Hello,

We sell build-it-yourself electronics kits to schools and hobbyists. We now want a small walking humanoid robot with 20 powered axes, including a twist at each hip so that it can turn on the spot, and a pincer for each hand. We expect to sell 20,000 kits a year.

It should walk, kick a light ball (a second or two on one leg) and, standing on both feet, hold 50 g in each hand at arm's length. Standing, it must stay under 400 mm tall to fit school cupboards, and under 2 kg ready to run. It is used indoors, on tables and floors. It will fall over often, and a fall must not work its power switch.

It runs at 6 V and about 24 W when walking, for at least ten minutes a charge. A spent pack must come out without tools, and must recharge within six hours from our 12 V adaptor (5.5 x 2.1 mm plug). Our 38 kHz infrared handset commands it.

Every axis must use the one servo we have under contract, in a single version. Its case is 40 x 20 mm and 37 mm thick, with the output 10 mm from one end on a 24-tooth, 5.76 mm spline and a plain boss opposite. Both faces have M2 threads on 35 x 15 mm. It weighs 51 g and gives 0.73 N m stalled, a third of that continuously, and 300 degrees a second unloaded. It draws 1.2 A stalled. The three-wire lead leaves one flank.

We press thin sheet metal and mould small plastics. We don't weld, and our moulds can have one side slide at most. We can press in inserts before packing, but the buyer has only small screwdrivers and pliers, and does no soldering. The parts we make ourselves should cost us no more than 30 dollars a kit.

Please send us a design.

## Design

**What one leg asks of a 0.73 N m servo**

The servo is given, so I start with what it can carry. Twenty weigh 1.02 kg and a 6 V pack about 0.11 kg. With brackets, mouldings and electronics I expect 1.6 kg.

The hardest case is one leg. Everything except the standing leg, about 1.25 kg, then has its centre some 50 mm inboard of the hip roll axis: 1.25 x 9.81 x 0.05 = 0.61 N m. The servo stalls at 0.73 and gives only 0.24 continuously. So the robot must lean over the standing foot and hold that side's arm out, and it can't stay there long. Weight matters more than anything else.

The arm is easier. Stretched level it weighs 190 g with its centre about 60 mm out, and the 50 g load sits 137 mm out: 0.11 + 0.07 = 0.18 N m at the shoulder, inside the continuous 0.24.

**Brackets that hold both sides of a servo**

A link could hang on the driven horn alone. A side moment of 0.61 N m would then reach the servo's two bearings, 13 mm apart, as 47 N each. A fork over a driven horn on one face and an idler horn on the other spreads it over about 44 mm, or 14 N each. Sixteen joints get forks, 47 mm inside. Shoulder pitch and hip yaw can't, because their servos are buried in the chest.

I weigh two materials against 1 mm aluminium. Steel of the same thickness would turn roughly 0.25 kg of sheet into 0.75 kg and pass 2 kg. Glass-filled nylon has about a twelfth of the stiffness, so its cheeks would need to be about 2.3 times as thick, and every fork would grow. I choose 5052-H32, which bends at a 1 mm inside radius. Stalled, the knee's driven horn puts 0.73 N m into one cheek of the shin, since the idler carries no torque. On a section about 19 mm deep that is 730 / (19² / 6) = 12 MPa. Falls and side loads are the real test.

At 20,000 kits progressive dies pay, and the 30 dollar aim tells me to need few of them. One U bracket serves both shoulders and, bolted back to back in pairs, both ankles: 120,000 a year from one die. One limb bracket makes upper arms and shins. A special ankle cross could be shorter than the 43 mm that two U brackets take, but it would need its own die. The price is ankle roll: 40 degrees inward but only 23 outward, because just past 24 the bracket's lip meets the servo.

A limb bracket must hold a 37 mm case at one end and straddle 47 mm of horns at the other. Joggled cheeks would add bends, and a thicker case would be a second servo. Moulded spacer blocks, 4.9 mm a side, fill the gap with 0.1 mm play. The M2x12 screws through them have 12 - 1 - 4.9 - 0.1 = 6 mm in the case.

**A chest full of servos and cells**

Two shoulder servos stand upright above two yaw servos, between a front and a back plate 37 mm apart inside. Each shoulder servo with its two mounts is 39 mm wide. With 23 mm between them for the pack, the chest is 101 mm wide.

The pack is five 2/3 A cells lying fore and aft in a stack 85.4 mm high. Laid across the back instead, it would need 30 mm of height beside a controller 66 mm high, and the plate has only 92. The plates' middle channels leave 33 mm of depth: 30 for the cells and 3 for a squeezed foam pad. A door below, held by a thumbscrew, lets the pack out on a ribbon.

M2 has only 2.5 turns in 1 mm sheet. The plates therefore get clinch nuts, and the mounts get drawn and tapped collars 1.8 mm long.

**Hip, thigh and foot**

The yaw horn must not carry the leg's 0.61 N m through its spline. A moulded acetal ring round the horn, 27 to 34 mm across, lets the yoke's web slide on it. The tilt becomes a push of about 0.61 / 0.0135 = 45 N there and a smaller pull along the shaft. Spline, horn and sheet vary too much for one ring height, so 0.1 mm steel shims, up to eight a hip, set the gap.

In the thigh, two cases end to end would need 60 mm between axes. I set them in a chevron at 58 mm, with its hollow at the back, where the shin folds. The shin is 50 mm.

The feet are 66 mm wide and leave 10 mm between them. Upright, the centre of mass lies 10 mm inboard of one sole's flat, so the robot has to sway over a foot before it lifts the other. The sole is alike fore and aft, so one die makes both feet, and one cover mould serves both.

**Mouldings**

The driven horn is PA6-GF30 to hold the spline, and the idler is acetal because it turns on a plain boss. Four horn screws on a 16 mm circle carry 0.73 / (4 x 0.008) = 23 N each at stall. Covers and head are ABS with 1.6 mm walls and draft. The head splits at the ears so that both halves release fore and aft, and only the neck screws' holes in the front half need the one permitted slide. The face is smoked polycarbonate with a blue lamp behind it.

**Current and leads**

Twenty stalled servos ask for 24 A. The path has an XT30 plug, a 15 A blade fuse and a power transistor, then six banks of four ports, each with a resettable fuse. The toggle switch carries only the transistor's drive and the logic's supply and, when off, joins the charger to the pack. Its lever stands in a 10 mm dish. One of the common length would end 0.3 mm below the panel, which tolerances can use up and carpet pile can cross. I take a lever 4 mm shorter, with its tip 4.2 mm down; a finger has 5.7 mm of it to push.

Each lead runs to its own keyed port. P-clips carry the bundles past the joints with a bow at each for slack, and clips on the back plate take any pull of an arm or a leg before it reaches a plug. With only one version of servo, some outlets face the wrong way. Four leg servos are turned over, horn for idler, and the motion software reverses them. Other leads go round their cases.

**Order of building**

The chest comes first: servos in their mounts, set on the back plate's pegs, then front plate, pack and door. Shoulder brackets and yokes follow while their screws can be reached. Then come the head, the legs, the arms, and last the controller with its plugs and cover. The nuts are pressed in, the controller soldered, the port shrouds staked and the infrared receiver glued to its shell before packing. The buyer needs a screwdriver, and pliers for the eight ankle nuts.

**Against the brief**

- 20 axes, one servo version: met, ten a side, with a pincer at each hand and a hip twist of 30 degrees each way. Turning on the spot is to be tested.
- Height: met, 352 mm against 400 with straight legs, to the top of the infrared receiver.
- Mass: 1.6 kg estimated against 2 kg; to be weighed.
- 50 g a hand on both feet: met by calculation, 0.18 N m against 0.24. Both arms forward move the balance about 22 mm, and the sole reaches 48 mm ahead of the ankle.
- One leg for a second or two: to be tested, without payload. I estimate 0.46 to 0.54 N m at the hip when leaning, and up to 0.66 while the foot lifts. That is about two to three times the continuous torque, so I allow two seconds at most. The 0.66 is within a tenth of stall at 6 V, so what the servo gives on a sagging pack must be worked out first.
- 24 W walking: to be tested. At 4 A, 1,000 mAh lasts 15 minutes, against ten. The hips are the tighter limit: heat grows with the square of torque, so each can carry the 0.66 N m of a lifting foot for only (0.24 / 0.66)² = 13% of the time. The gait must therefore rest the weight evenly on both feet for at least 75% of it, which makes the walk slow; it is still to be written. Before release the hips must be shown to last ten minutes.
- Recharge: met by calculation, about 4 hours at 0.28 A, cut off at 5, against six. The cover has a notch for the adaptor's 5.5 x 2.1 mm socket, but the socket isn't in the model yet.
- Pack out without tools: met, with both legs swung outward first, because the gap between the hips is narrower than the pack. The hips' acetal rings then leave 22 mm for its 17.4.
- Switch safe in a fall: met by calculation on a hard floor and on carpet with pile up to 3 mm. Of the 4.2 mm over the tip I allow 1 mm for board, switch and cover, which leaves 3.2, and pile can rise into the dish no further than its own height. Not met on longer pile, which can still reach the tip: that needs a toggle with a locking lever, or a lid over the dish. Before release the switch must pass falls on hard floors and on carpet. The brackets' strength in falls is to be tested.
- Infrared: the receiver stands proud of the crown; range to be tested.
- Buyer's tools, no soldering or welding, one slide at most: met.
- Cost: not costed; material, pressing, moulding and tools must be added up against the 30 dollars before release. Shared brackets, one sole and one cover for both feet, and simple moulds serve it.

Weak spots still open: the robot goes limp without power; the spacer joints rely on screw clamping through nylon, which creeps, so the blocks may need steel sleeves; horn screws bite only 3 mm, and their pull-out load has to be worked out; and shims have to be chosen hip by hip. Whether the first and last suit your buyers is for you to answer.

design.py (build123d, millimetres) builds the pieces and their assembly, and ends with product, the parts list, where each made piece names the folder of its shop programs. Its other words: bodies: what moves as one, the first standing still; joins: how the copies of a body hold; joints: a tree, each at 0 in the pose drawn; cables: drawn only; order: each copy with the way it comes from, and how far; show: about six seconds of the product at work; yearly: how many are made in a year; spec: the ratings, loads, sizes and flows of such a product; drives: what moves each axis; tools: tool points with their payload; balances: it walks, flies, swims or balances. Part 1 of 3:

FILE: design.py
import math
from collections import defaultdict
from functools import cache

from build123d import *


# ---- Sheet and holes
T = 1  # every bracket
BEND_R = 1
BEND = BEND_R + T  # what a square bend takes off an outside size
CORNER_R = 1.5
CLEAR = 2.2  # for 2 mm screws
PILOT = 1.6  # for 2 mm tapping screws
M2, M2_PITCH = 2, 0.4
CLINCH_HOLE, CLINCH_KNURL, CLINCH_SHANK, CLINCH_D, CLINCH_H = 3.6, 3.7, 0.8, 4.1, 1.65  # miniature M2 clinch nut
STANDOFF_D = 4.2  # self-clinching M2.5 standoff
PEG_D, PEG_H, PEG_HOLE = 1.7, 0.6, 1.8  # half-sheared pegs that locate the mounts on the back plate
FORK_PLAY, LEAD_IN = 0.1, 0.5  # a side between a fork and the case that slides into it, and the chamfer on cases and horns

# ---- Servo: z is the output axis, the driven horn on +z, and +x runs to the motor end
NEAR, FAR, SERVO_W, SERVO_R = -10, 30, 20, 2
CASE = 18.5  # its faces, from the middle
HORN_FACE = 23.5
CASE_FORK = CASE + FORK_PLAY  # the inside of a fork over the case
NEAR_HOLES = [(-7.5, -7.5), (-7.5, 7.5)]
FAR_HOLES = [(27.5, -7.5), (27.5, 7.5)]
CORNER_HOLES = NEAR_HOLES + FAR_HOLES
CASE_THREAD = 9
SEAMS = (4, -13.5)
LEAD_X, LEAD_Z, LEAD_BOSS = 2, -13, 1  # the outlet is on the +y flank of every servo
SPLINE_D, SPLINE_ROOT, SPLINE_TEETH, SPLINE_TOP = 5.76, 5.26, 24, 22.2  # Hitec standard 24-tooth spline
SPLINE_FIT = 0.02  # the horn is this much tight on it
IDLER_BOSS_D, IDLER_BOSS_TOP = 5, 21.5
CASE_WALL, DECK = 1.2, (2, 5)
MOTOR_X, MOTOR_D, MOTOR_END, PIN_X, PIN_D = 20.5, 15.4, -14, 11.5, 1.2
BEARING_D, BEARING_OUT, BEARING_W = 6, 10, 3  # MR106
BEARING_Z = (DECK[0], CASE - BEARING_W - 0.5)
# Module, pinion teeth, wheel teeth and the wheel's z span of the four stages, 246 : 1 in all
STAGES = [(0.25, 10, 62, (5.4, 6.4)), (0.3, 12, 48, (7, 8.6)), (0.4, 10, 35, (9.1, 11.1)), (0.5, 12, 34, (11.5, 14.6))]
POT_W, POT_H, POT_SHAFT = 11, 6, 3
VOLTS, STALL, STALL_AMPS, SPEED = 6, 0.73, 1.2, 300  # N m stalled; degrees a second

# ---- Horns
HORN_D, HORN_T, HORN_PCD, HORN_RIBS = 20, 3, 16, 40  # as thick as clears the low screw heads under it
HUB_D, HUB_FOOT = 10, CASE + 0.3  # an idler slides in by this gap while its fork goes on
HUB_HOLE = HUB_D + 1
IDLER_RECESS = (7, HORN_FACE - IDLER_BOSS_TOP + 0.2)  # the idler turns under its screw's head
THRUST_R, THRUST_PLAY, THRUST_TAIL = (13.5, 17), 0.05, (SERVO_W + 2, 2)  # the hip's thrust ring: radii, gap to the yoke, its tail's width and thickness
# Spline, horn, web and ring stray by 0.35 in all. Each hip takes as many leaves under its ring, 0 to 8, as let the yoke turn freely: the gap is then under 0.1
SHIM_T, SHIMS = 0.1, 4
THRUST_SEAT = CASE + T + SHIMS * SHIM_T
EYE_D = 10  # a bracket's opening over the centre screw
CHEEK = 20.5

# ---- Spacer blocks, in the servo's frame: they fill a fork as wide as the horns down to the case
BLOCK_X, BLOCK_SCREW = 13.5, (16, 0)
BLOCK_H = HORN_FACE - CASE_FORK
BLOCK_WALL = 1.5
BLOCK_LUG, BLOCK_PLAY = (1.1, 7), 0.05  # a lug lies against the cheek's end and keeps the block square: thickness and width

# ---- Brackets
U_REACH, U_LIP, U_LIP_R = 21.5, 5, 2.5  # horn axis to the back of the web; the lips and their corners
LIMB = 50  # upper arm and shin
BRIDGE_Y, LIMB_BRIDGE_END, NOSE = 10, 36.5, [(22.5, -CHEEK / 2), (BLOCK_X, -2.5)]
THIGH, THIGH_BRIDGE, THIGH_FRONT = 58, (19.5, 46), 10.5
HIP_LEAN, KNEE_LEAN = 19, 36  # of the thigh's two servos to the line between their axes
FOREARM, FOREARM_TOP = 61, 14
FINGER_BACK, FINGER_BRIDGE = 21, (21, 34.5)
FINGER_EDGE = [(44.5, 8.3), (34.5, 11.4), (26, 10.8), (19.5, 8.2), (13.5, 3.4), (9, -2.5)]
FINGER_TIP, FINGER_HEEL = (47, 11.5), (42.5, 19.3)
JAW_BRIDGE = ((26.5, -7), (42, 3))
JAW_BACK = [(47.5, 6.8), (50, 13), (49.4, 18.8)]
JAW_EDGE = [(45, 18.6), (43.3, 11), (38, 6.3), (26.6, 2.9), (16.6, 3.2), (9, 6.3), (6, 8.3)]
JAW_CLOCK = -12
YOKE_WEB, YOKE_CHEEK, YOKE_LIP = (-16, 28), (-14, 25.5), 5.5
HIP_DROP, HIP_CHAMFER, HIP_PLATE_TOP = 24, 3, 4.5
LEG_IN = (NEAR + FAR) / 2  # the leg's middle, inward from the hip roll axis
MOUNT_LIP, MOUNT_TAP = 5.5, 3
COLLAR_OUT, COLLAR_H = M2 + T, 0.8  # a drawn and tapped collar: 4.5 turns of M2
MOUNT_EAR, MOUNT_PEG, RELIEF = 5, 7, 1  # the flat ear round a collar: its width, its peg hole from the web's face, and the slot that frees it from the bend
PEG_SHIFT = 1  # a shoulder mount's ears lean toward their flange by this, to pass under the top flanges' nuts
SPARE_HOLE = (68, 3.9, 1.6)

# ---- Torso: z = 0 is the lower edge of its plates
TORSO_W, TORSO_H, WAIST_W, WAIST_Z = 101, 92, 79, (34.5, 45)
TORSO_IN = 18.5  # inner faces of the plates, from the middle
HAT_W, FRONT_HAT, BACK_HAT = 22, 4, 8
WINDOW_W, WINDOW_Z, WINDOW_R = 62.5, (54.5, 80.5), 2.5
TOP_LIP, TOP_SCREWS_X, TOP_SCREWS_Y = 8.5, (23.5, 42.5), 14
TOP_NUTS = [(s * x, TOP_SCREWS_Y - TORSO_IN) for x in TOP_SCREWS_X for s in (-1, 1)]  # across and into a plate
EAR_H, EAR_SLOT, EAR_SLOT_Z = 9, (12, 2.6), 3
SHOULDER_X, SHOULDER_Z = 31, 80.5  # middle of the pitch servo, on its axis
MOUNT_SCREWS_Z = (49.5, 87)
MOUNT_SCREWS_X = (SHOULDER_X - CASE - T + MOUNT_TAP, SHOULDER_X + CASE + T - MOUNT_TAP)
HIP_X, YAW_SCREWS_X = 42, (18, 36.5)
SHOULDER_PEGS_Z = (MOUNT_SCREWS_Z[0] + PEG_SHIFT, MOUNT_SCREWS_Z[1] - PEG_SHIFT)
FRAME_PEGS = [(SHOULDER_X + CASE + T - MOUNT_PEG, z) for z in SHOULDER_PEGS_Z] + [(x, MOUNT_PEG) for x in YAW_SCREWS_X]  # two for each servo in the torso
ANCHOR = (MOUNT_SCREWS_X[1], MOUNT_SCREWS_Z[0])  # the frame screw behind each armpit, whose two clips hold that side's leads
FRAME_SCREWS = [(x, z) for x in MOUNT_SCREWS_X for z in MOUNT_SCREWS_Z] + [(x, MOUNT_TAP) for x in YAW_SCREWS_X]
CHEST_HOLES = [(39.5, 74, 4), (29, 10.5, 12), (31, 44.5, 1.8), (18, 42, 1.8), (36.5, 42, 1.8), (36.5, 39, 1.8)]
HAT_HOLES = (6, 49, 4)
BACK_HOLES = (29, 11.5, 12)
DOOR_Z, TONGUE_W, TONGUE_OUT = 5, 15.5, 0.5  # the bay above the door is 86 long
DOOR_SLOT = (16.5, T + 0.5)
DOOR_W, DOOR_WAIST, DOOR_TAIL = 18, -4, 12  # it narrows behind its waist, where the battery's leads pass
THUMB_Y, THUMB_EDGE, THUMB_L, THUMB_D, THUMB_H = 16.5, 4, 4, 8, 12  # the thumbscrew hangs under the door
CELL_PITCH, SLEEVE, CELL_L, CELLS = 17, 0.2, 30, 5  # 2/3 A cells at their largest size, IEC HR17/29
CELL_D = CELL_PITCH + 2 * SLEEVE
PAD, PAD_Z = (14, 40, 3.5), 52  # foam behind the cells
RIBBON_W, RIBBON_T, RIBBON_UP = 10, 0.2, 16
GROMMET_AT, GROMMET_HOLE, GROMMET_D, GROMMET_BORE, GROMMET_LIP = (25, 80), 11, 13, 8.5, 1.5  # for a shoulder servo's lead

# ---- Controller and its cover, on the back
BOARD_W, BOARD_H, BOARD_T, BOARD_Z, BOARD_GAP = 64, 54, 1.6, 47, 4
BOARD_WINGS, BOARD_TONGUE = (72, 32), (34, 39)  # beside the ports, for their fuses: span and length; toward the neck, for jack and lamps: width and top
BOARD_R, BOARD_HOLE_D, BOARD_HOLES = 1.5, 2.7, [(x, y) for x in (-28, 28) for y in (-23, 23)]
PITCH = 2.54  # servo plugs
PORT_X, PORT_Y, PORTS, SENSOR_X, SENSOR_Y, SENSORS = 26, 2, 12, 3, 21.5, 8
HEADER_H, PIN_H, PIN_TAIL, PLUG_H = 2.5, 6, 2.6, 14
PLUG_W, PLUG_BEVEL = 3 * PITCH + 0.2, 0.7
PORT_TURN = {-1: 180, 1: 0}  # each bank with its shroud and plugs: pulse toward the processor, ground toward the edge
SENSOR_TURN = 90
SHROUD_WALL, SHROUD_H, SHROUD_PLAY, SHROUD_GRIP = 1.2, 8.5, 0.1, 0.04
STUD_D, STUD_HOLE, STUD_HEAD, STUD_BOSS = 1.5, 1.7, (2.8, 0.65), 2.4  # a shroud's two studs, heat-staked under the board
STUD_AT = (-PITCH / 2, 1.1)  # off the shroud's middle, so that a turned one finds no holes, and beyond the header's ends
HEADER_DRILL, POWER_DRILL = 1, 1.9
SWITCH_AT, SWITCH_PITCH, SWITCH_BUSH = (-11, -5), 4.7, 6
INLET_AT, INLET_PITCH, INLET_LEGS = (-7.2, -14.4), 5, (11, 10)  # XT30PW: its pins, and its legs' span and distance from them
XT_W, XT_H, XT_BODY, XT_NOSE, XT_PLUG_L = 10, 5.2, (4.1, 13.1), 6, 11  # XT30
FUSE_AT, FUSE_PITCH, FUSE_HOLDER = (3.9, -18.5), (3.4, 9.92), (6.7, 16, 7.4)  # Keystone 3568 for a mini blade fuse
FUSE, FUSE_BLADE = (3.8, 10.9, 8.8), (0.8, 2.8, 6.5)  # ISO 8820-3 mini blade fuse
CHARGE_AT = (17.6, -15.5)  # the adaptor's socket, at the lower edge
SERIAL_X = -11  # the serial jack opens upward behind the neck, where no limb reaches its plug
SERIAL_PEGS, PEG_DRILL = (3.5, 10.5), 1.2  # PJ-320E through-hole jack: its pegs, from the board's edge
WALL = 1.6
COVER_Z, COVER_DEEP, COVER_SLOPE = (17, TORSO_H), 32, (12, 76)
COVER_SCREWS = [(s * x, z) for x, z in ((39.5, 74), (36.5, 28)) for s in (-1, 1)]
LEAD_GATE = (33, 68, 24)  # each side of the cover: from, to and depth
PANEL_H, NECK_CUT = 2.5, (34, 9)  # the raised middle panel; the cut-out in the sloping top
DISH, DISH_DEEP, DISH_DRAFT = (36, 15), 10, 5  # a finger's dish round the switch's lever, along its throw

# ---- Head: z = 0 is the top plate. Rows: distance from the seam, half width, top
FACE_ROWS = [(0, 14.8, 40), (5, 14.5, 39.5), (10, 13, 37.4), (14, 10, 34), (17, 6, 29.5)]
NAPE_ROWS = [(0, 14.8, 40), (5, 14.4, 39.3), (9, 13, 37), (13, 9.5, 32.5), (15, 6, 28)]
SKULL_CURVE = [(1, 0), (0.985, 0.35), (0.9, 0.6), (0.77, 0.78), (0.45, 0.955)]
CHIN_Z, NECK_H, NECK_D, COLLAR_D = 10.5, 5.5, 22, 25
LUG_W, LUG_H, LUG_Y = 5.5, 4, 13.6  # the two lugs under the chin
EAR_Z, EAR_D, EAR_OUT = 22.3, 13, 19.5
VISOR_GAP = 0.25
VISOR_BAND = [(-6.7, 19.3), (-6.7, 27.3), (-20, 29.3), (-20, 13.5)]
GROOVE_W, GROOVE_Z, GROOVE_END = 11, 36.4, (17, 29.3)
EYE_X, EYE_RING = 6.5, (5, 3, 0.3)  # outer and inner diameter, depth
EYE_BOARD, EYE_BOARD_R, EYE_BOARD_Y, EYE_LEAD_Y, EYE_LEAD_PITCH = (20, 10), 2, -7, -3, 3.6
NECK_SCREWS, NECK_PILOT = [(-8.5, -3), (8.5, -3)], 6.2
CROWN_SCREW_Z = 31.5
SEAM_PINS, SEAM_PIN = [(-14.7, 12.6), (14.7, 12.6)], (1.4, 2)  # on the back shell: diameter and length
NECK_KEY, NECK_PEGS, PIN_PLAY = (12.6, 1), [(-7.2, 7.2), (7.2, 7.2)], 0.1  # into the collar and into the top plate
VISOR_GATE = (12.8, 23.3)  # on its temple

# ---- Foot: the origin is on the floor under the roll axis, +x outward
ANKLE_H, FOOT_X = 15.5, 6
SOLE_W, SOLE_SIDE, SOLE_L, SOLE_LIP, TOE_W = 60, 76, 97, 6, 26
FOOT_W, FOOT_SIDE, FOOT_L, FOOT_Z, FOOT_TAPER = 66, 80, 105, (3.5, 17), 5
FOOT_OPENING, TOE_FROM, TOE_Z = (54, 58), 37, 8
FOOT_PANEL = (60, 6, 0.5)  # the sunk panel in each side: length, foot and depth
HEEL_W, HEEL_TO, HEEL_RISE, HEEL_R = 21, 46, 1, 4  # the block over the heel: width, end of its flat top, height above the deck and radius
FOOT_PILOTS = (10.5, 13)  # the toe's boss and the heel's are cored to the roof
FOOT_SCREW_Y, FOOT_BOSS_D, DIMPLE_D, DIMPLE_H = 39, 4.4, 6, 2.2

# ---- Leads
WIRE_D, BATTERY_WIRE_D = 1.2, 2.4  # 24 and 16 AWG
CLIP_T, CLIP_BORE, CLIP_AT = 0.6, 5.5, (5.5, 3.7)  # it grips four leads
LEAD_LIE = 2.3  # a lead's middle off the case that it lies along
KEEPER, KEEPER_HOOK, KEEPER_SLOT = (10, 8), 3, (4.2, 1.5)  # a flat lead's clip: its base
KEEPER_Z = 10  # on the flank of a servo that is turned over: its lead comes away where the other limb's leaves the case
HIP_CLIP_LEAN, ANKLE_CLIP_LEAN = 55, 30  # from upright: they aim a leg's leads behind the hip yoke and the shin

ON_FACE = (Align.CENTER, Align.CENTER, Align.MIN)
X, Y, Z = Vector(1, 0, 0), Vector(0, 1, 0), Vector(0, 0, 1)


# ================================================================ sheet metal

def fold(wall, start, end, angle=90):
    """Adds the bend along an edge of a wall, whose metal lies left of start to end; returns the plane of the next wall."""
    a, b = wall.from_local_coords(start), wall.from_local_coords(end)
    edge = Plane((a + b) / 2, x_dir=a - b, z_dir=wall.z_dir)
    lift, half = (T + BEND_R if angle > 0 else -BEND_R), (b - a).length / 2
    section = Face(Wire.make_polygon([edge.from_local_coords((x, 0, z)) for x, z in ((-half, 0), (half, 0), (half, T), (-half, T))]))
    revolve(section, Axis(edge.from_local_coords((0, 0, lift)), edge.x_dir * math.copysign(1, angle)), abs(angle))
    return Plane(edge.location * Pos(0, 0, lift) * Rot(angle, 0, 0) * Pos(0, 0, -lift))


def tab(width, height, radius=CORNER_R):
    """A flange's outline, standing on the x axis, with its free corners rounded."""
    with BuildSketch() as outline:
        Rectangle(width, height, align=(Align.CENTER, Align.MIN))
        if radius:
            fillet(outline.vertices().group_by(Axis.Y)[-1], radius)
    return outline.sketch


def lip(wall, start, end, height, angle=90, radius=CORNER_R):
    """Adds a plain flange of that outside height; returns its plane."""
    flange = fold(wall, start, end, angle)
    extrude(flange * tab(math.dist(start, end), height - BEND, radius), T)
    return flange


def straddle(cheek, inside, start, end):
    """Adds two cheeks at z = +-inside and the web that joins them along the cheek's edge from start to end; returns the web's plane."""
    for z in (inside, -inside - T):
        extrude(Plane.XY.offset(z) * cheek, T, dir=(0, 0, 1))
    web = fold(Plane.XY.offset(inside), start, end, -90)
    fold(Plane.XY.offset(-inside - T), start, end, 90)
    span = 2 * (inside - BEND_R)
    extrude(web * tab(math.dist(start, end), span, 0), T)
    return web.shift_origin(web.from_local_coords((0, span / 2)))


def horn_spots(clock=0):
    return [(HORN_PCD / 2 * math.cos(a), HORN_PCD / 2 * math.sin(a)) for a in (math.radians(clock + 90 * k) for k in range(4))]


def horn_holes(clock=0):
    """The opening and the four screw holes over a horn."""
    with BuildSketch() as holes:
        Circle(EYE_D / 2)
        with Locations(horn_spots(clock)):
            Circle(CLEAR / 2)
    return holes.sketch


def both_sides(spots):
    return [(s * x, *rest) for x, *rest in spots for s in (-1, 1)]


def corners_at(sketch, *points):
    return [v for v in sketch.vertices() if any(math.dist((v.X, v.Y), p) < 0.01 for p in points)]


def tangent_point(point, centre, radius, side):
    """Where a line from point touches the circle."""
    dx, dy = point[0] - centre[0], point[1] - centre[1]
    a = math.atan2(dy, dx) + side * math.acos(radius / math.hypot(dx, dy))
    return (centre[0] + radius * math.cos(a), centre[1] + radius * math.sin(a))


@cache
def make_u_bracket():
    """Shoulders, and two back to back at each ankle."""
    root, half = U_REACH - BEND, CHEEK / 2
    with BuildSketch() as cheek:
        Circle(half)
        Rectangle(root, CHEEK, align=(Align.MIN, Align.CENTER))
        add(horn_holes(), mode=Mode.SUBTRACT)
    with BuildPart() as bracket:
        web = straddle(cheek.sketch, HORN_FACE, (root, -half), (root, half))
        reach = HORN_FACE - BEND
        for s in (-1, 1):
            lip(web, (s * half, -s * reach), (s * half, s * reach), U_LIP, -90, U_LIP_R)
        extrude(web * horn_holes(45), T, mode=Mode.SUBTRACT)
    return bracket.part


@cache
def make_limb_bracket():
    """Upper arms and shins: holds a servo between two spacer blocks and straddles the next one's horns."""
    half, notch = CHEEK / 2, LIMB_BRIDGE_END + 0.75
    with BuildSketch() as cheek:
        Polygon((BLOCK_X, BRIDGE_Y), *NOSE[::-1], (LIMB, -half), (LIMB, half), (notch, half), (notch, BRIDGE_Y), align=None)
        fillet(corners_at(cheek, *NOSE), 2)
        with Locations((LIMB, 0)):
            Circle(half)
            add(horn_holes(), mode=Mode.SUBTRACT)
        with Locations((notch, BRIDGE_Y)):
            SlotOverall(2, 1.5, rotation=90, mode=Mode.SUBTRACT)
        with Locations(BLOCK_SCREW, *FAR_HOLES):
            Circle(CLEAR / 2, mode=Mode.SUBTRACT)
    with BuildPart() as bracket:
        straddle(cheek.sketch, HORN_FACE, (LIMB_BRIDGE_END, BRIDGE_Y), (BLOCK_X, BRIDGE_Y))
    return bracket.part


KNEE_SERVO = Rot(0, 0, -HIP_LEAN) * Pos(THIGH, 0) * Rot(0, 0, 180 - KNEE_LEAN)  # in the hip servo's frame


@cache
def make_thigh():
    """Holds the hip and knee servos in a chevron; +y is forward."""
    def knee(x, y):
        return tuple((KNEE_SERVO * Pos(x, y)).position)[:2]

    half = CHEEK / 2
    heel = [knee(BLOCK_X, half), knee(BLOCK_X, -half)]
    with BuildSketch() as cheek:
        Polygon((BLOCK_X, THIGH_FRONT), *NOSE[::-1], (FAR + 2, -half), *heel, knee(FAR - 2, -half), (THIGH_BRIDGE[1], THIGH_FRONT), align=None)
        fillet(corners_at(cheek, (BLOCK_X, THIGH_FRONT), *NOSE, (FAR + 2, -half), *heel), 2)
        with Locations(BLOCK_SCREW, *FAR_HOLES, *[knee(*p) for p in (BLOCK_SCREW, *FAR_HOLES)]):
            Circle(CLEAR / 2, mode=Mode.SUBTRACT)
    with BuildPart() as thigh:
        straddle(cheek.sketch, HORN_FACE, (THIGH_BRIDGE[1], THIGH_FRONT), (THIGH_BRIDGE[0], THIGH_FRONT))
    return thigh.part


FINGER_SCREW = (-NEAR_HOLES[0][0], NEAR_HOLES[1][1])
FOREARM_SCREWS = [(x - FOREARM, y) for x, y in FAR_HOLES] + [(-x, y) for x, y in FAR_HOLES] + [FINGER_SCREW]


@cache
def make_forearm():
    """Joins the elbow and gripper servos and ends in the fixed jaw. The origin is the gripper's axis, +y toward the body."""
    half, top, gate = CHEEK / 2, FOREARM_TOP - FOREARM, SPLINE_D / 2 + 0.4
    root, tip = [(x, FINGER_BACK) for x in FINGER_BRIDGE]
    with BuildSketch() as cheek:
        with BuildLine():
            Polyline(FINGER_EDGE[-1], (gate, -half / 2), (gate, 0), (-gate, 0), (-gate, -half), (top, -half), (top, half), (-3, half), (root[0] - 2, FINGER_BACK), tip)
            back = Spline(tip, FINGER_HEEL, FINGER_TIP, tangents=((1, 0), (0.2, -1)))
            TangentArc(FINGER_TIP, FINGER_EDGE[0], tangent=back % 1)
            Spline(FINGER_EDGE)
        make_face()
        fillet(corners_at(cheek, (top, -half), (top, half), (-gate, -half)), 1)
        Circle(HUB_HOLE / 2, mode=Mode.SUBTRACT)  # open to the outer side, where the servo's shaft slides in
        with Locations(FOREARM_SCREWS):
            Circle(CLEAR / 2, mode=Mode.SUBTRACT)
    with BuildPart() as forearm:
        straddle(cheek.sketch, CASE_FORK, tip, root)
    return forearm.part


@cache
def make_jaw():
    """The moving jaw, shut, in the forearm's frame."""
    root, tip = JAW_BRIDGE
    with BuildSketch() as cheek:
        with BuildLine():
            Polyline(JAW_EDGE[-1], tangent_point((root[0] - 1, root[1] - 1.2), (0, 0), CHEEK / 2, -1), (root[0] - 1, root[1] - 1.2), root, tip)
            back = Spline(tip, *JAW_BACK)
            TangentArc(JAW_BACK[-1], JAW_EDGE[0], tangent=back % 1)
            Spline(JAW_EDGE)
        make_face()
        Circle(CHEEK / 2)
        add(horn_holes(JAW_CLOCK), mode=Mode.SUBTRACT)
    with BuildPart() as jaw:
        straddle(cheek.sketch, HORN_FACE, root, tip)
    return jaw.part


@cache
def make_hip_yoke():
    """Hangs on the yaw horn and straddles the roll servo; +x is up, +y inward."""
    root, half, reach = U_REACH - BEND, CHEEK / 2, HORN_FACE - BEND
    outer, inner = YOKE_CHEEK
    knees = (root - 2, outer), (root - 2, inner)
    with BuildSketch() as cheek:
        Polygon(tangent_point(knees[0], (0, 0), half, -1), knees[0], (root, outer), (root, inner), knees[1], tangent_point(knees[1], (0, 0), half, 1), align=None)
        Circle(half)
        add(horn_holes(), mode=Mode.SUBTRACT)
    web = Plane.YZ.offset(U_REACH - T)
    with BuildPart() as yoke:
        straddle(cheek.sketch, HORN_FACE, (root, outer), (root, inner))
        with BuildSketch(web):
            with Locations((sum(YOKE_WEB) / 2, 0)):
                Rectangle(YOKE_WEB[1] - YOKE_WEB[0], 2 * reach)
        extrude(amount=T)
        for s, y in zip((-1, 1), YOKE_WEB):
            lip(web, (y, -s * reach), (y, s * reach), YOKE_LIP, -90)
        extrude(web * horn_holes(45), T, mode=Mode.SUBTRACT)
    return yoke.part


@cache
def make_hip_plate():
    """Screwed round one end of the roll servo, it reaches down to a horn of the pitch servo; +x is up."""
    setback = BEND_R * math.tan(math.radians(22.5))
    half, wide = CHEEK / 2, CASE_FORK - HIP_CHAMFER - setback
    low, high = HIP_DROP - half, HIP_DROP + HIP_PLATE_TOP
    screw_in = HORN_FACE - HIP_CHAMFER - setback - (FAR_HOLES[0][0] - LEG_IN)
    wall = Plane.XY.offset(HORN_FACE)
    with BuildPart() as plate:
        with BuildSketch(wall):
            Polygon(tangent_point((low, -wide), (0, 0), half, -1), (low, -wide), (high, -wide), (high, wide), (low, wide), tangent_point((low, wide), (0, 0), half, 1), align=None)
            Circle(half)
            add(horn_holes(), mode=Mode.SUBTRACT)
        extrude(amount=T)
        for s in (-1, 1):
            ends = [(high, s * wide), (low, s * wide)][::s]
            slant, long = fold(wall, *ends, -45), HIP_CHAMFER * math.sqrt(2) - 2 * setback
            extrude(slant * tab(high - low, long, 0), T)
            ear = fold(slant, ((high - low) / 2, long), ((low - high) / 2, long), -45)
            middle = s * (HIP_DROP - (high + low) / 2)
            with BuildSketch(ear) as lug:
                with Locations((middle, 0)):
                    Rectangle(CHEEK, screw_in + 2.5, align=(Align.CENTER, Align.MIN))
                fillet(corners_at(lug.sketch_local, (middle + s * half, 0), *[(middle + x, screw_in + 2.5) for x in (-half, half)]), 2)
                with Locations((middle, screw_in - NEAR_HOLES[0][0])):
                    Circle(HUB_HOLE / 2 + 0.7, mode=Mode.SUBTRACT)
                with Locations([(middle + y, screw_in) for _, y in FAR_HOLES]):
                    Circle(CLEAR / 2, mode=Mode.SUBTRACT)
            extrude(amount=T)
    return plate.part


SHOULDER_TAPS, YAW_TAPS = [SHOULDER_Z - z for z in MOUNT_SCREWS_Z[::-1]], [HIP_X - x for x in YAW_SCREWS_X[::-1]]
EAR_ROOM = MOUNT_EAR / 2 + RELIEF  # from a collar to the end of the bend beside it


def mount(end, flanges, spares=()):
    """A channel on a servo's face, whose flanges lie against the torso's plates; flanges: where each is bent, from and to, and its ears' collars and peg holes.

    A frame screw is too near the web for a collar over a bend, so each collar stands in a flat ear at a bend's end."""
    web, root, rise = Plane.XY.offset(CASE), TORSO_IN - BEND, MOUNT_LIP - BEND
    flange = Plane((0, TORSO_IN - T, CASE + T), x_dir=X, z_dir=Y)  # its y runs from the web's outer face
    taps, pegs = zip(*[ear for *_, ears in flanges for ear in ears])
    with BuildPart() as channel:
        with BuildSketch(web) as half_web:
            with Locations((NEAR, 0)):
                Rectangle(end - NEAR, root - RELIEF, align=(Align.MIN, Align.MIN))
            for a, b, _ in flanges:
                with Locations((a, 0)):
                    Rectangle(b - a, root, align=(Align.MIN, Align.MIN))
            fillet(corners_at(half_web.sketch_local, (NEAR, root - RELIEF), (end, root - RELIEF)), CORNER_R)
        extrude(amount=T)
        for a, b, ears in flanges:
            fold(web, (b, root), (a, root), -90)
            with BuildSketch(flange) as outline:
                reach = [a, b, *[tap for tap, _ in ears]]
                with Locations((min(reach), BEND)):
                    Rectangle(max(reach) - min(reach), rise, align=(Align.MIN, Align.MIN))
                for tap, peg in ears:
                    middle = ((tap + peg) / 2, (MOUNT_TAP + MOUNT_PEG) / 2)
                    SlotCenterPoint(middle, (peg, MOUNT_PEG), MOUNT_EAR)
                fillet(corners_at(outline.sketch_local, (a, MOUNT_LIP), (b, MOUNT_LIP)), CORNER_R)
                fillet([v for v in outline.sketch_local.vertices() if abs(v.Y - MOUNT_LIP) < 0.01 and any(abs(v.X - tap) < MOUNT_EAR for tap in taps)], T / 2)
            extrude(amount=T)
        with Locations(flange):
            with Locations([(x, MOUNT_TAP, -COLLAR_H) for x in taps]):
                Cylinder(COLLAR_OUT / 2, COLLAR_H, align=ON_FACE)
            for x, y, d in [*[(x, MOUNT_TAP, M2) for x in taps], *[(x, MOUNT_PEG, PEG_HOLE) for x in pegs], *spares]:
                with Locations((x, y, T)):
                    Hole(d / 2, T + COLLAR_H)
        mirror(about=Plane.XZ)
        with Locations((0, 0, CASE + T)):
            Hole(HUB_HOLE / 2, T)
            with Locations(CORNER_HOLES):
                Hole(CLEAR / 2, T)
    return channel.part


@cache
def make_shoulder_mount():
    """One flange a side, with an ear at each end."""
    (upper, lower), (z, *spare) = SHOULDER_TAPS, SPARE_HOLE
    ears = [(upper, upper + PEG_SHIFT), (lower, lower - PEG_SHIFT)]
    return mount(FAR + RELIEF, [(upper + EAR_ROOM, lower - EAR_ROOM, ears)], [(SHOULDER_Z - z, *spare)])


@cache
def make_yaw_mount():
    """Two flanges a side, each with an ear at its inner end; the outer one shows beside the waist."""
    outer, inner = YAW_TAPS
    return mount(FAR, [(NEAR, outer - EAR_ROOM, [(outer, outer)]), (outer + EAR_ROOM, inner - EAR_ROOM, [(inner, inner)])])


def torso_plate(hat, hat_from):
    """Two wings with top flanges, joined by a hat section that stands out (or in) by hat; z = 0 is the inner face."""
    root, top, turn = HAT_W / 2 + BEND_R, TORSO_H - BEND, math.copysign(90, hat)
    rise, long = abs(hat) - 2 * BEND_R - T, TORSO_H - hat_from
    with BuildSketch() as wing:
        Polygon((root, 0), (WAIST_W / 2, 0), (WAIST_W / 2, WAIST_Z[0]), (TORSO_W / 2, WAIST_Z[1]), (TORSO_W / 2, top), (root, top), align=None)
        fillet(corners_at(wing, (WAIST_W / 2, 0), (WAIST_W / 2, WAIST_Z[0]), (TORSO_W / 2, WAIST_Z[1])), CORNER_R)
    with BuildPart() as plate:
        extrude(wing.sketch, T)
        lip(Plane.XY, (TORSO_W / 2, top), (root + 1, top), TOP_LIP, -90)
        side = fold(Plane.XY, (root, TORSO_H), (root, hat_from), turn)
        extrude(side * tab(long, rise, 0), T)
        crown = fold(side, (long / 2, rise), (-long / 2, rise), -turn)
        extrude(crown * tab(long, HAT_W / 2 - BEND, 0), T)
        mirror(about=Plane.YZ)
    return plate.part


def top_nut_holes():
    """Cuts the holes for the clinch nuts in a torso plate's top flanges."""
    with BuildSketch(Plane.XZ.offset(-TORSO_H), mode=Mode.PRIVATE) as holes:
        with Locations(TOP_NUTS):
            Circle(CLINCH_HOLE / 2)
    extrude(holes.sketch, T, mode=Mode.SUBTRACT)


@cache
def make_front_plate():
    with BuildPart() as plate:
        add(torso_plate(FRONT_HAT, 0))
        top_nut_holes()
        with BuildSketch():
            with Locations((0, sum(WINDOW_Z) / 2)):
                RectangleRounded(WINDOW_W, WINDOW_Z[1] - WINDOW_Z[0], WINDOW_R)
            with Locations(both_sides(FRAME_SCREWS)):
                Circle(CLEAR / 2)
            for x, z, d in both_sides([*CHEST_HOLES, HAT_HOLES]):
                with Locations((x, z)):
                    Circle(d / 2)
            with Locations((0, DOOR_Z + DOOR_SLOT[1] / 2)):
                SlotOverall(*DOOR_SLOT)
        extrude(amount=FRONT_HAT + T, mode=Mode.SUBTRACT)
    return plate.part


THUMB_REACH = THUMB_Y - TORSO_IN + BACK_HAT  # from the battery's side of the channel


@cache
def make_back_plate():
    foot = DOOR_Z + T + BEND
    with BuildPart() as plate:  # its channel backs the battery, and the lip at its foot takes the thumbscrew
        add(torso_plate(-BACK_HAT, foot))
        with BuildSketch(lip(Plane.XY.offset(-BACK_HAT), (-DOOR_TAIL / 2, foot), (DOOR_TAIL / 2, foot), THUMB_REACH + THUMB_EDGE)):
            with Locations((0, THUMB_REACH - BEND)):
                Circle(CLINCH_HOLE / 2)
        extrude(amount=T, mode=Mode.SUBTRACT)
        top_nut_holes()
        with BuildSketch():
            with Locations(both_sides(FRAME_SCREWS)):
                Circle(CLEAR / 2)
            with Locations(both_sides([GROMMET_AT])):
                Circle(GROMMET_HOLE / 2)
            with Locations(both_sides([BACK_HOLES[:2]])):
                Circle(BACK_HOLES[2] / 2)
            with Locations([(x, BOARD_Z + y) for x, y in BOARD_HOLES]):
                Circle(STANDOFF_D / 2)
            with Locations(COVER_SCREWS):
                Circle(CLINCH_HOLE / 2)
        extrude(amount=T, mode=Mode.SUBTRACT)
        for z, mode in ((0, Mode.ADD), (T, Mode.SUBTRACT)):
            with Locations([(x, y, z - PEG_H) for x, y in both_sides(FRAME_PEGS)]):
                Cylinder(PEG_D / 2, PEG_H, align=ON_FACE, mode=mode)
    return plate.part


TOP_SCREWS = [(x, y) for x, in both_sides([(x,) for x in TOP_SCREWS_X]) for y in (-TOP_SCREWS_Y, TOP_SCREWS_Y)]


@cache
def make_top_plate():
    wide, deep, nose = TORSO_W / 2 - BEND, TORSO_IN + T, TORSO_IN + T + FRONT_HAT + 1
    with BuildPart() as plate:
        with BuildSketch():
            Rectangle(2 * wide, 2 * deep)
            Polygon((-19, -deep), (-HAT_W / 2, -nose), (HAT_W / 2, -nose), (19, -deep), align=None)
            with Locations(TOP_SCREWS + NECK_SCREWS):
                Circle(CLEAR / 2, mode=Mode.SUBTRACT)
            with Locations(NECK_PEGS):
                Circle((SEAM_PIN[0] + PIN_PLAY) / 2, mode=Mode.SUBTRACT)
        extrude(amount=T)
        for s in (-1, 1):
            with BuildSketch(fold(Plane.XY, (s * wide, -s * deep), (s * wide, s * deep))):
                add(tab(2 * deep, EAR_H - BEND, 5))
                with Locations((0, EAR_SLOT_Z)):
                    SlotOverall(*EAR_SLOT, mode=Mode.SUBTRACT)
            extrude(amount=T)
    return plate.part


@cache
def make_battery_door():
    """A flat shelf under the cells: its tongue lies in the front plate's slot, its tail under the back plate's lip."""
    hat = -TORSO_IN - FRONT_HAT
    steps = [(TONGUE_W / 2, hat - T - TONGUE_OUT), (TONGUE_W / 2, hat + 0.3), (DOOR_W / 2, hat + 1.5), (DOOR_W / 2, DOOR_WAIST - 3), (DOOR_TAIL / 2, DOOR_WAIST), (DOOR_TAIL / 2, THUMB_Y + THUMB_EDGE)]
    with BuildPart() as door:
        with BuildSketch() as plan:
            Polygon(*steps, *[(-x, y) for x, y in steps[::-1]], align=None)
            fillet(plan.vertices(), T / 2)
            with Locations((0, THUMB_Y)):
                Circle(CLEAR / 2, mode=Mode.SUBTRACT)
        extrude(amount=T)
    return door.part


def toe_plan(width, side, length):
    """A foot's outline about its middle: pointed alike at toe and heel."""
    return [(s * x, s * y) for s in (1, -1) for x, y in ((width / 2, -side / 2), (width / 2, side / 2), (TOE_W / 2, length / 2), (-TOE_W / 2, length / 2))]


SOLE_SCREWS = [(x, y) for x, y in CORNER_HOLES if y < 0]
FOOT_SCREWS = [(FOOT_X, -FOOT_SCREW_Y), (FOOT_X, FOOT_SCREW_Y)]


@cache
def make_sole():
    wide, root, high = SOLE_W / 2 - BEND, CASE_FORK + BEND, ANKLE_H + NEAR_HOLES[0][1] + 2.5
    with BuildPart() as sole:
        with BuildSketch():
            with Locations((FOOT_X, 0)):
                Polygon(toe_plan(2 * wide, SOLE_SIDE, SOLE_L), align=None)
            with Locations((LEG_IN, 0)):
                Rectangle(FAR - NEAR + 2, 2 * root, mode=Mode.SUBTRACT)
        extrude(amount=T)
        for s in (-1, 1):
            lip(Plane.XY, (FOOT_X + s * wide, -s * SOLE_SIDE / 2), (FOOT_X + s * wide, s * SOLE_SIDE / 2), SOLE_LIP)
            lip(Plane.XY, *[(NEAR, s * root), (FAR, s * root)][::s], high)
        with BuildSketch(Plane.XZ.shift_origin((0, 0, ANKLE_H))):
            Circle(HUB_HOLE / 2 + 0.5)
            with Locations(SOLE_SCREWS):
                Circle(CLEAR / 2)
        extrude(amount=root, both=True, mode=Mode.SUBTRACT)
        for z, mode in ((T, Mode.ADD), (0, Mode.SUBTRACT)):  # dimples keep the screw heads off the floor
            with Locations([(x, y, z) for x, y in FOOT_SCREWS]):
                Cone(DIMPLE_D / 2 + DIMPLE_H, DIMPLE_D / 2, DIMPLE_H, align=ON_FACE, mode=mode)
        with Locations(FOOT_SCREWS):
            Hole(CLEAR / 2)
    return sole.part


# ================================================================ mouldings

DRAFT = math.tan(math.radians(1))


def post(diameter, height, mode=Mode.ADD):
    """A boss or a cored hole that is this wide at the current locations and widens by its draft over height."""
    Cone(diameter / 2, diameter / 2 + DRAFT * height, height, align=ON_FACE, mode=mode)


def serration(outer, root, teeth):
    return [(d / 2 * math.cos(a), d / 2 * math.sin(a)) for k in range(2 * teeth) for d, a in [((outer, root)[k % 2], k * math.pi / teeth)]]


def horn_blank():
    """The ribbed disc with its hub and four pilots, in the servo's frame."""
    with BuildPart() as blank:
        with BuildSketch(Plane.XY.offset(HORN_FACE - HORN_T)):
            Polygon(serration(HORN_D + 0.6, HORN_D, HORN_RIBS), align=None)
            with Locations(horn_spots()):
                Circle(PILOT / 2, mode=Mode.SUBTRACT)
        extrude(amount=HORN_T)
        with BuildSketch(Plane.XZ):  # the rim's lead-in for a fork
            rim = HORN_D / 2 - 0.1
            Polygon((rim - LEAD_IN, HORN_FACE), (rim, HORN_FACE - LEAD_IN), (rim + 1, HORN_FACE - LEAD_IN), (rim + 1, HORN_FACE), align=None)
        revolve(mode=Mode.SUBTRACT)
        with Locations((0, 0, HUB_FOOT)):
            Cone(HUB_D / 2 - 0.1, HUB_D / 2, HORN_FACE - HORN_T - HUB_FOOT, align=ON_FACE)
    return blank.part


@cache
def make_driven_horn():
    with BuildPart() as horn:
        add(horn_blank())
        with BuildSketch(Plane.XY.offset(HUB_FOOT)):
            Polygon(serration(SPLINE_D - SPLINE_FIT, SPLINE_ROOT - SPLINE_FIT, SPLINE_TEETH), align=None)  # Hitec standard 24-tooth spline
        extrude(amount=SPLINE_TOP - HUB_FOOT, mode=Mode.SUBTRACT)
        with Locations((0, 0, HUB_FOOT)):
            Cone(SPLINE_D / 2 + 0.2, SPLINE_ROOT / 2 - 0.2, 0.65, align=ON_FACE, mode=Mode.SUBTRACT)
        Hole(2.8 / 2)
    return horn.part


@cache
def make_idler_horn():
    bore = IDLER_BOSS_D / 2 + 0.1
    with BuildPart() as horn:
        add(horn_blank())
        with Locations((0, 0, HORN_FACE)):
            CounterBoreHole(bore, IDLER_RECESS[0] / 2, IDLER_RECESS[1])
        with Locations((0, 0, HUB_FOOT)):
            Cone(bore + 0.3, bore, 0.3, align=ON_FACE, mode=Mode.SUBTRACT)
    return horn.part


@cache
def block_room():
    """The hollow on the case's side, between the three screws' bosses."""
    with BuildPart() as room:
        for rise in (0, BLOCK_H - BLOCK_WALL):
            wall = BLOCK_WALL + DRAFT * rise
            with BuildSketch(Plane.XY.offset(CASE_FORK + rise)) as plan:
                with Locations(((BLOCK_X + FAR) / 2, 0)):
                    Rectangle(FAR - BLOCK_X - 2 * wall, SERVO_W - 2 * wall)
                for spots, hole in ((FAR_HOLES, CLEAR), ([BLOCK_SCREW], PILOT)):
                    with Locations(spots):
                        Circle(hole / 2 + wall, mode=Mode.SUBTRACT)
                fillet(plan.vertices(), BLOCK_WALL * 2 / 3)
        loft(ruled=True)
        fillet(room.edges().group_by(Axis.Z)[-1], BLOCK_WALL / 2)
    return room.part


@cache
def make_spacer_block():
    """One for each servo inside each cheek of a thigh or limb bracket. A tapping screw holds it there, and the two far case screws clamp it to the servo."""
    seat, (thick, wide) = Plane.XY.offset(CASE_FORK), BLOCK_LUG
    with BuildPart() as block:
        with BuildSketch(seat) as plan:
            with Locations((BLOCK_X, 0)):
                Rectangle(FAR - BLOCK_X, SERVO_W, align=(Align.MIN, Align.CENTER))
            fillet(plan.vertices().group_by(Axis.X)[-1], SERVO_R)
        extrude(amount=BLOCK_H, taper=1)
        chamfer(block.edges().group_by(Axis.Z)[-1], LEAD_IN)
        with BuildSketch(seat):
            with Locations((BLOCK_X, 0)):
                Rectangle(2 * (thick + BLOCK_PLAY), wide)
        extrude(amount=BLOCK_H + T, taper=1)
        with Locations((BLOCK_X - BLOCK_PLAY, 0, HORN_FACE)):
            Box(FAR - BLOCK_X, SERVO_W, T, align=(Align.MIN, Align.CENTER, Align.MIN), mode=Mode.SUBTRACT)
        add(block_room(), mode=Mode.SUBTRACT)
        with Locations((0, 0, HORN_FACE)):
            with Locations(FAR_HOLES):
                Hole(CLEAR / 2, BLOCK_H)
            with Locations(BLOCK_SCREW):
                Hole(PILOT / 2, BLOCK_H)
    return block.part


def thrust_arc():
    """The thrust ring's plan, cut off where the yaw mount ends."""
    inner, outer = THRUST_R
    with BuildSketch() as arc:
        Circle(outer)
        Circle(inner, mode=Mode.SUBTRACT)
        with Locations((NEAR, 0)):
            Rectangle(2 * outer, 2 * outer + 1, align=(Align.MIN, Align.CENTER), mode=Mode.INTERSECT)
    return arc.sketch

def thrust_tail():
    """What the yaw servo's two far screws clamp."""
    with BuildSketch() as tail:
        with Locations((FAR + 1, 0)):
            RectangleRounded(FAR + 1 - EYE_D / 2, THRUST_TAIL[0], SERVO_R, align=(Align.MAX, Align.CENTER))
        Circle(sum(THRUST_R) / 2, mode=Mode.SUBTRACT)
        with Locations(FAR_HOLES):
            Circle(CLEAR / 2, mode=Mode.SUBTRACT)
    return tail.sketch


@cache
def make_thrust_ring():
    """On its shims under a yaw mount, round the horn. The yoke's web slides on it, so that a leg's tilting moment passes the spline by."""
    seat = Plane.XY.offset(THRUST_SEAT)
    with BuildPart() as ring:
        extrude(seat * thrust_arc(), HORN_FACE - THRUST_PLAY - THRUST_SEAT, taper=1)
        chamfer(ring.edges().group_by(Axis.Z)[-1], LEAD_IN)
        extrude(seat * thrust_tail(), THRUST_TAIL[1])
    return ring.part


@cache
def make_thrust_shim():
    """One leaf, under the whole of the ring."""
    with BuildPart() as leaf:
        with BuildSketch() as plan:
            add(thrust_arc())
            add(thrust_tail())
            fillet(plan.vertices().group_by(Axis.X)[0], T / 2)
        extrude(amount=SHIM_T)
    return leaf.part


def heel_block(wall):
    """Runs back from the opening and rounds down to the heel's edge; with a wall, the room under it."""
    foot, top, start, end = TOE_Z - WALL, FOOT_Z[1] + HEEL_RISE, FOOT_OPENING[1] / 2, FOOT_L / 2 - WALL / 2
    with BuildPart() as block:
        with BuildSketch(Plane.XY.offset(foot)):
            with Locations((FOOT_X, (start + end) / 2)):
                Rectangle(HEEL_W - 2 * wall, end - start - 2 * wall)
        extrude(amount=top - wall - foot, taper=1)
        split(bisect_by=Plane((0, HEEL_TO, top), z_dir=(0, top - TOE_Z, end - HEEL_TO)).offset(-wall), keep=Keep.BOTTOM)
        fillet(block.edges().filter_by(Axis.X).group_by(Axis.Z)[-1].sort_by(Axis.Y)[-1], HEEL_R - wall)
    return block.part


@cache
def foot_form(wall):
    """The foot cover's faceted body, or with a wall the room under it."""
    low, high = FOOT_Z
    slope = math.atan2(high - TOE_Z, FOOT_L / 2 - TOE_FROM)
    with BuildPart() as form:
        with BuildSketch(Plane.XY.offset(low)):
            with Locations((FOOT_X, 0)):
                Polygon(toe_plan(FOOT_W, FOOT_SIDE, FOOT_L), align=None)
            if wall:
                offset(amount=-wall, kind=Kind.INTERSECTION)
        extrude(amount=high - low - wall, taper=FOOT_TAPER)
        for s in (-1, 1):
            split(bisect_by=Plane((0, s * TOE_FROM, high), z_dir=(0, s * math.sin(slope), math.cos(slope))).offset(-wall), keep=Keep.BOTTOM)
        if not wall:
            fillet(form.edges().filter_by(lambda e: e.center().Z > low + 0.1), 0.8)
            length, foot, depth = FOOT_PANEL
            with BuildSketch(Plane.XY.offset(foot)):
                with Locations((FOOT_X, 0)):
                    with GridLocations(FOOT_W - 2 * (foot - low) * math.tan(math.radians(FOOT_TAPER)), 0, 2, 1):
                        Rectangle(2 * depth, length)
            extrude(amount=high - foot, taper=-1, mode=Mode.SUBTRACT)
        add(heel_block(wall))
    return form.part


@cache
def make_foot_cover():
    low, high = FOOT_Z
    seats = [(x, y, T + DIMPLE_H) for x, y in FOOT_SCREWS]
    with BuildPart() as room:  # less two bosses, and ribs that rest on the sole's flanges
        add(foot_form(WALL))
        with Locations(seats):
            post(FOOT_BOSS_D, high, Mode.SUBTRACT)
        with BuildSketch(Plane.XY.offset(SOLE_LIP)):
            with Locations((FOOT_X, 0)):
                with GridLocations(SOLE_W, FOOT_OPENING[1] + 6, 2, 2):
                    Rectangle(5, 1)
        extrude(amount=high, taper=-0.6, mode=Mode.SUBTRACT)
    with BuildPart() as cover:
        add(foot_form(0))
        add(room.part, mode=Mode.SUBTRACT)
        with BuildSketch(Plane.XY.offset(high)):
            with Locations((FOOT_X, 0)):
                RectangleRounded(*FOOT_OPENING, 2)
        extrude(amount=-WALL, mode=Mode.SUBTRACT)
        with Locations(seats):
            post(FOOT_BOSS_D, low - T - DIMPLE_H)
        for seat, depth in zip(seats, FOOT_PILOTS):
            with Locations(seat):
                Cone(PILOT / 2, PILOT / 2 - 0.08, depth, align=ON_FACE, mode=Mode.SUBTRACT)
    return cover.part


@cache
def cover_form(wall):
    """The back cover's body, or with a wall the room inside it; z = 0 is the back plate."""
    low, high = COVER_Z
    with BuildPart() as form:
        with BuildSketch() as plan:
            Polygon([(x, y) for s in (1, -1) for x, y in ((s * WAIST_W / 2, low), (s * TORSO_W / 2, WAIST_Z[0]), (s * TORSO_W / 2, high))[::s]], align=None)
            if wall:
                offset(amount=-wall, kind=Kind.INTERSECTION)
        extrude(amount=COVER_DEEP - wall, taper=3)
        split(bisect_by=Plane((0, high, COVER_SLOPE[0]), z_dir=(0, COVER_DEEP - COVER_SLOPE[0], high - COVER_SLOPE[1])).offset(-wall), keep=Keep.BOTTOM)
        fillet(form.edges().filter_by(lambda e: e.center().Z > 0.1), 2.5 - wall)
        with BuildSketch(Plane.XY.offset(COVER_DEEP - wall)):  # the raised middle panel
            Polygon((-20, low + 3.5), (20, low + 3.5), (27, 68), (-27, 68), align=None)
            if wall:
                offset(amount=-wall * 0.45, kind=Kind.INTERSECTION)
        extrude(amount=PANEL_H, taper=40)
    return form.part


WELL_D = 5
SOCKETS = [(INLET_AT[0], 19, 13), (CHARGE_AT[0], 11, 19)]  # notches in the lower edge, for the battery's plug and for the adaptor's: x, width, depth


@cache
def cover_notches():
    """The gates for the leads and the sockets."""
    start, end, deep = LEAD_GATE
    with BuildPart() as cuts:
        with BuildSketch():
            with Locations(both_sides([(TORSO_W / 2, (start + end) / 2)])):
                Rectangle(12, end - start)
        extrude(amount=deep, taper=3)
        for x, width, deep in SOCKETS:
            with BuildSketch():
                with Locations((x, COVER_Z[0])):
                    Rectangle(width + 2, 11)
            extrude(amount=deep, taper=3)
        with BuildSketch():  # behind the neck, for the head's leads, the serial plug and a view of the lamps
            with Locations((0, COVER_Z[1])):
                Rectangle(NECK_CUT[0] + 2, 2 * NECK_CUT[1] + 2)
        extrude(amount=COVER_DEEP, taper=3)
        with BuildSketch():  # over the two frame screws under the rim
            with Locations(both_sides([(TORSO_W / 2, MOUNT_SCREWS_Z[1] - 0.5)])):
                Rectangle(8, 5.6)
        extrude(amount=2, taper=3)
    return cuts.part


@cache
def cover_vents():
    with BuildPart() as cuts:
        with BuildSketch(Plane.XY.offset(COVER_DEEP - WALL - 0.2)):
            with Locations(both_sides([(38, 58)])):
                with GridLocations(0, 3.6, 1, 4):
                    SlotOverall(11, 1.6)
        extrude(amount=5, taper=-2)
    return cuts.part


@cache
def cover_dish(wall):
    """A fingertip fits on either side of the lever, whose tip stays 4 under the panel for a fall on the back; with a wall, the boss round it."""
    floor, slope = COVER_DEEP + PANEL_H - DISH_DEEP, math.tan(math.radians(DISH_DRAFT))
    length, width = [size - 2 * DISH_DEEP * slope + 2 * wall for size in DISH]
    with BuildPart() as dish:
        with BuildSketch(Plane.XY.offset(floor - wall)):
            with Locations((SWITCH_AT[0], BOARD_Z + SWITCH_AT[1])):
                RectangleRounded(width, length, 5 + wall)
        extrude(amount=DISH_DEEP + wall + 1, taper=-DISH_DRAFT)
        fillet(dish.edges().group_by(Axis.Z)[0], 1 + wall)
        if not wall:
            with Locations((SWITCH_AT[0], BOARD_Z + SWITCH_AT[1], floor - WALL)):
                post(SWITCH_BUSH + 1, WALL)
    return dish.part


@cache
def cover_wells(wall):
    """The screw wells; with a wall, the posts round them."""
    with BuildPart() as wells:
        with Locations([(x, y, WALL - wall) for x, y in COVER_SCREWS]):
            post(WELL_D + 2 * wall * 0.75, COVER_DEEP + 1)
    return wells.part


@cache
def cover_room():
    with BuildPart() as room:
        add(cover_form(WALL))
        add(cover_wells(WALL), mode=Mode.SUBTRACT)
        add(cover_dish(WALL), mode=Mode.SUBTRACT)
        with BuildSketch(Plane.XY.offset(-1)):  # webs tie the lower wells to the wall
            with Locations([Pos(x, y) * Rot(0, 0, math.copysign(58, x)) * Pos(0, -5.5) for x, y in COVER_SCREWS[2:]]):
                Rectangle(1.2, 5)
        extrude(amount=COVER_DEEP + 1, taper=-1, mode=Mode.SUBTRACT)
    return room.part


@cache
def make_back_cover():
    with BuildPart() as cover:
        add(cover_form(0))
        for hollow in (cover_room(), cover_wells(0), cover_dish(0), cover_notches(), cover_vents()):
            add(hollow, mode=Mode.SUBTRACT)
        with Locations([(x, y, WALL) for x, y in COVER_SCREWS]):
            Hole(CLEAR / 2, WALL)
    return cover.part


@cache
def skull(side, wall):
    """The front (-1) or back (1) half of the helmet, or with a wall the room inside it."""
    rows = FACE_ROWS if side < 0 else NAPE_ROWS
    sections = []
    for y, half, top in rows:
        low, half, top = CHIN_Z + 1.2 * DRAFT * y + wall, half - wall * (1 - 0.5 * y / rows[-1][0]), top - wall * (1 - 0.3 * y / rows[-1][0])
        with BuildSketch(Plane.XZ.offset(-side * y * (1 - wall / rows[-1][0]))) as section:
            with BuildLine():
                flank = [(half * u, low + (top - low) * v) for u, v in SKULL_CURVE]
                Spline(*flank, (0, top), *[(-x, z) for x, z in flank[::-1]])
                Line((-half, low), (half, low))
            make_face()
        sections.append(section.sketch.face())
    with BuildPart() as half_head:
        loft(sections, ruled=wall > 0)
    return half_head.part


def groove(side, wall):
    """The channel over the crown, where the infrared receiver sits."""
    with BuildPart() as channel:
        with BuildSketch(Plane.YZ):
            with BuildLine():
                floor = [(side * y, z - wall * k) for y, z, k in ((0, GROOVE_Z, 1), (4, GROOVE_Z - 0.15, 1), (*GROOVE_END, 1.3))]
                Line(floor[:2])
                TangentArc(floor[1], floor[2], tangent=Vector(floor[1]) - Vector(floor[0]))
                Polyline(floor[2], (floor[2][0], 45), (0, 45), floor[0])
            make_face()
        extrude(amount=GROOVE_W, both=True)
        with BuildSketch():
            half = GROOVE_W / 2 + wall
            Polygon((-half, 0), (half, 0), (half + 0.5, side * 20), (-half - 0.5, side * 20), align=None)
        extrude(amount=45, dir=(0, 0, 1), mode=Mode.INTERSECT)
    return channel.part


@cache
def helmet(side, wall):
    """A half of the skull with its ears, cheek guards and collar; with a wall, the room inside."""
    with BuildPart() as trim:
        with BuildSketch(Plane.XZ.shift_origin((0, 0, EAR_Z))) as ear:
            r, out = EAR_D / 2 - wall, EAR_OUT - wall
            button = [(out - 0.6, 0)] if wall else [(out, 0), (out - 0.1, 2.6), (out - 0.6, 2.9)]
            Polygon((9, 0), *button, (out - 1, r), (9, r), align=None)
            fillet(corners_at(ear.sketch_local, (out - 1, r)), 3 - wall)
        revolve(axis=Axis((0, 0, EAR_Z), (1, 0, 0)))
        if not wall:
            with BuildSketch(Plane.XZ):
                Polygon((11, CHIN_Z + 0.3), (16.8, CHIN_Z + 0.3), (16.8, CHIN_Z + 2), (15.2, EAR_Z - 4), (11, EAR_Z - 4), align=None)
            extrude(amount=-side * 9, taper=2)
        if not wall and side < 0:
            with BuildSketch(Plane.XZ):
                with Locations((0.2, CHIN_Z + 1)):
                    Rectangle(LUG_W + 0.3, LUG_H + 1, align=(Align.MIN, Align.MAX))
            extrude(amount=LUG_Y, taper=1)
        mirror(about=Plane.YZ)
        with Locations((0, 0, NECK_H)):
            Cylinder(COLLAR_D / 2 - wall, CHIN_Z - NECK_H + 1 + wall, align=ON_FACE)
        split(bisect_by=Plane.XZ, keep=Keep.TOP if side < 0 else Keep.BOTTOM)
    with BuildPart() as half_head:
        add(skull(side, wall))
        add(groove(side, wall), mode=Mode.SUBTRACT)
        add(trim.part)
    return half_head.part


def visor_band(gap):
    with BuildPart() as band:
        with BuildSketch(Plane.YZ):
            Polygon([(y, z + math.copysign(gap, z - EAR_Z)) for y, z in VISOR_BAND], align=None)
        extrude(amount=EAR_OUT, both=True)
        if gap:  # room for the mark of the visor's gate
            with Locations((VISOR_GATE[0], VISOR_BAND[0][0], VISOR_GATE[1])):
                Box(3, 2 * gap, 3)
    return band.part


FORWARD, BACKWARD = Rot(90, 0, 0), Rot(-90, 0, 0)  # turn z to -y and to +y
EYES = [(-EYE_X, EAR_Z), (EYE_X, EAR_Z)]


def crown_rib(side, width):
    """Ties the crown screw's post to the roof."""
    with BuildPart() as rib:
        with BuildSketch(Plane.XZ.offset(side)):
            with Locations((0, CROWN_SCREW_Z)):
                Rectangle(width, 6, align=(Align.CENTER, Align.MIN))
        extrude(amount=-side * 18, taper=-0.6)
    return rib.part


@cache
def face_room():
    """What the core forms inside the front shell: the room, less the bosses for the neck and crown screws."""
    with BuildPart() as room:
        add(helmet(-1, WALL))
        with BuildSketch(Plane.XZ.offset(0.5)):
            with Locations([(x + math.copysign(1.4, x), NECK_H + NECK_PILOT / 2) for x, _ in NECK_SCREWS]):
                Rectangle(6.6, NECK_PILOT + 1.8)
        extrude(amount=18, taper=-1, mode=Mode.SUBTRACT)
        with Locations(Pos(0, 0, CROWN_SCREW_Z) * FORWARD):
            post(4, 18, Mode.SUBTRACT)
        add(crown_rib(-1, 1.6), mode=Mode.SUBTRACT)
    return room.part


def seam_holes():
    """In the front shell's seam: the crown screw's pilot and the holes for the back shell's pins."""
    diameter, length = SEAM_PIN
    with BuildPart() as holes:
        with Locations(Pos(0, 0, CROWN_SCREW_Z) * FORWARD):
            Cone(PILOT / 2, PILOT / 2 - 0.07, 7, align=ON_FACE)
        with Locations([Pos(x, 0, z) * FORWARD for x, z in SEAM_PINS]):
            Cylinder((diameter + PIN_PLAY) / 2, length + 0.5, align=ON_FACE)
    return holes.part


def pins(length, diameter=SEAM_PIN[0]):
    """Adds a locating pin with a lead-in at each of the current locations."""
    radius = diameter / 2
    Cylinder(radius, length - 0.3, align=ON_FACE)
    with Locations((0, 0, length - 0.3)):
        Cone(radius, radius - 0.2, 0.3, align=ON_FACE)


@cache
def make_head_front():
    with BuildPart() as shell:
        add(helmet(-1, 0))
        add(face_room(), mode=Mode.SUBTRACT)
        add(visor_band(VISOR_GAP), mode=Mode.SUBTRACT)
        add(seam_holes(), mode=Mode.SUBTRACT)
        with Locations([(x, y, NECK_H) for x, y in NECK_SCREWS]):
            Cylinder(PILOT / 2, NECK_PILOT, align=ON_FACE, mode=Mode.SUBTRACT)
    return shell.part


HEAD_SCREWS = [(x, EYE_BOARD_Y + BOARD_T, z) for x, z in EYES] + [(0, 0, CROWN_SCREW_Z)]  # the posts' feet
HEAD_LEAD_Z, HEAD_LEAD_SLOT = 16, (9, 3.4)  # the lamp's plug passes it


@cache
def nape_posts():
    with BuildPart() as posts:
        with Locations([Pos(p) * BACKWARD for p in HEAD_SCREWS]):
            post(6.2, 22)
    return posts.part


def nape_feet():
    """What reaches past the seam: two posts that press the lamp's board on the visor, and two pins."""
    with BuildPart() as feet:
        with Locations([Pos(p) * BACKWARD for p in HEAD_SCREWS[:2]]):
            post(6.2, -HEAD_SCREWS[0][1])
        with Locations([Pos(x, 0, z) * FORWARD for x, z in SEAM_PINS]):
            pins(SEAM_PIN[1])
    return feet.part


@cache
def nape_wells():
    with BuildPart() as wells:
        with Locations([Pos(p) * BACKWARD * Pos(0, 0, WALL) for p in HEAD_SCREWS]):
            post(4.1, 22)
        with Locations([Pos(p) * BACKWARD for p in HEAD_SCREWS]):
            Cylinder(CLEAR / 2, WALL, align=ON_FACE)
        with BuildSketch(Plane(Pos(0, 11, HEAD_LEAD_Z) * BACKWARD)):
            RectangleRounded(*HEAD_LEAD_SLOT, 1)
        extrude(amount=6, taper=-1)
    return wells.part


@cache
def nape_room():
    with BuildPart() as room:
        add(helmet(1, WALL))
        add(nape_posts(), mode=Mode.SUBTRACT)
        add(crown_rib(1, 5.4), mode=Mode.SUBTRACT)
    return room.part


@cache
def make_head_back():
    with BuildPart() as shell:
        add(helmet(1, 0))
        add(nape_room(), mode=Mode.SUBTRACT)
        add(nape_feet())
        add(nape_wells(), mode=Mode.SUBTRACT)
    return shell.part


@cache
def visor_room():
    """The room behind the visor, less a boss behind each eye."""
    with BuildPart() as room:
        add(skull(-1, WALL))
        with Locations([Pos(x, EYE_BOARD_Y, z) * FORWARD for x, z in EYES]):
            post(4, 10, Mode.SUBTRACT)
        with Locations([Pos(x, EYE_BOARD_Y, z) * FORWARD for x, z in EYES]):
            Cone(PILOT / 2, PILOT / 2 - 0.07, 7, align=ON_FACE)
    return room.part
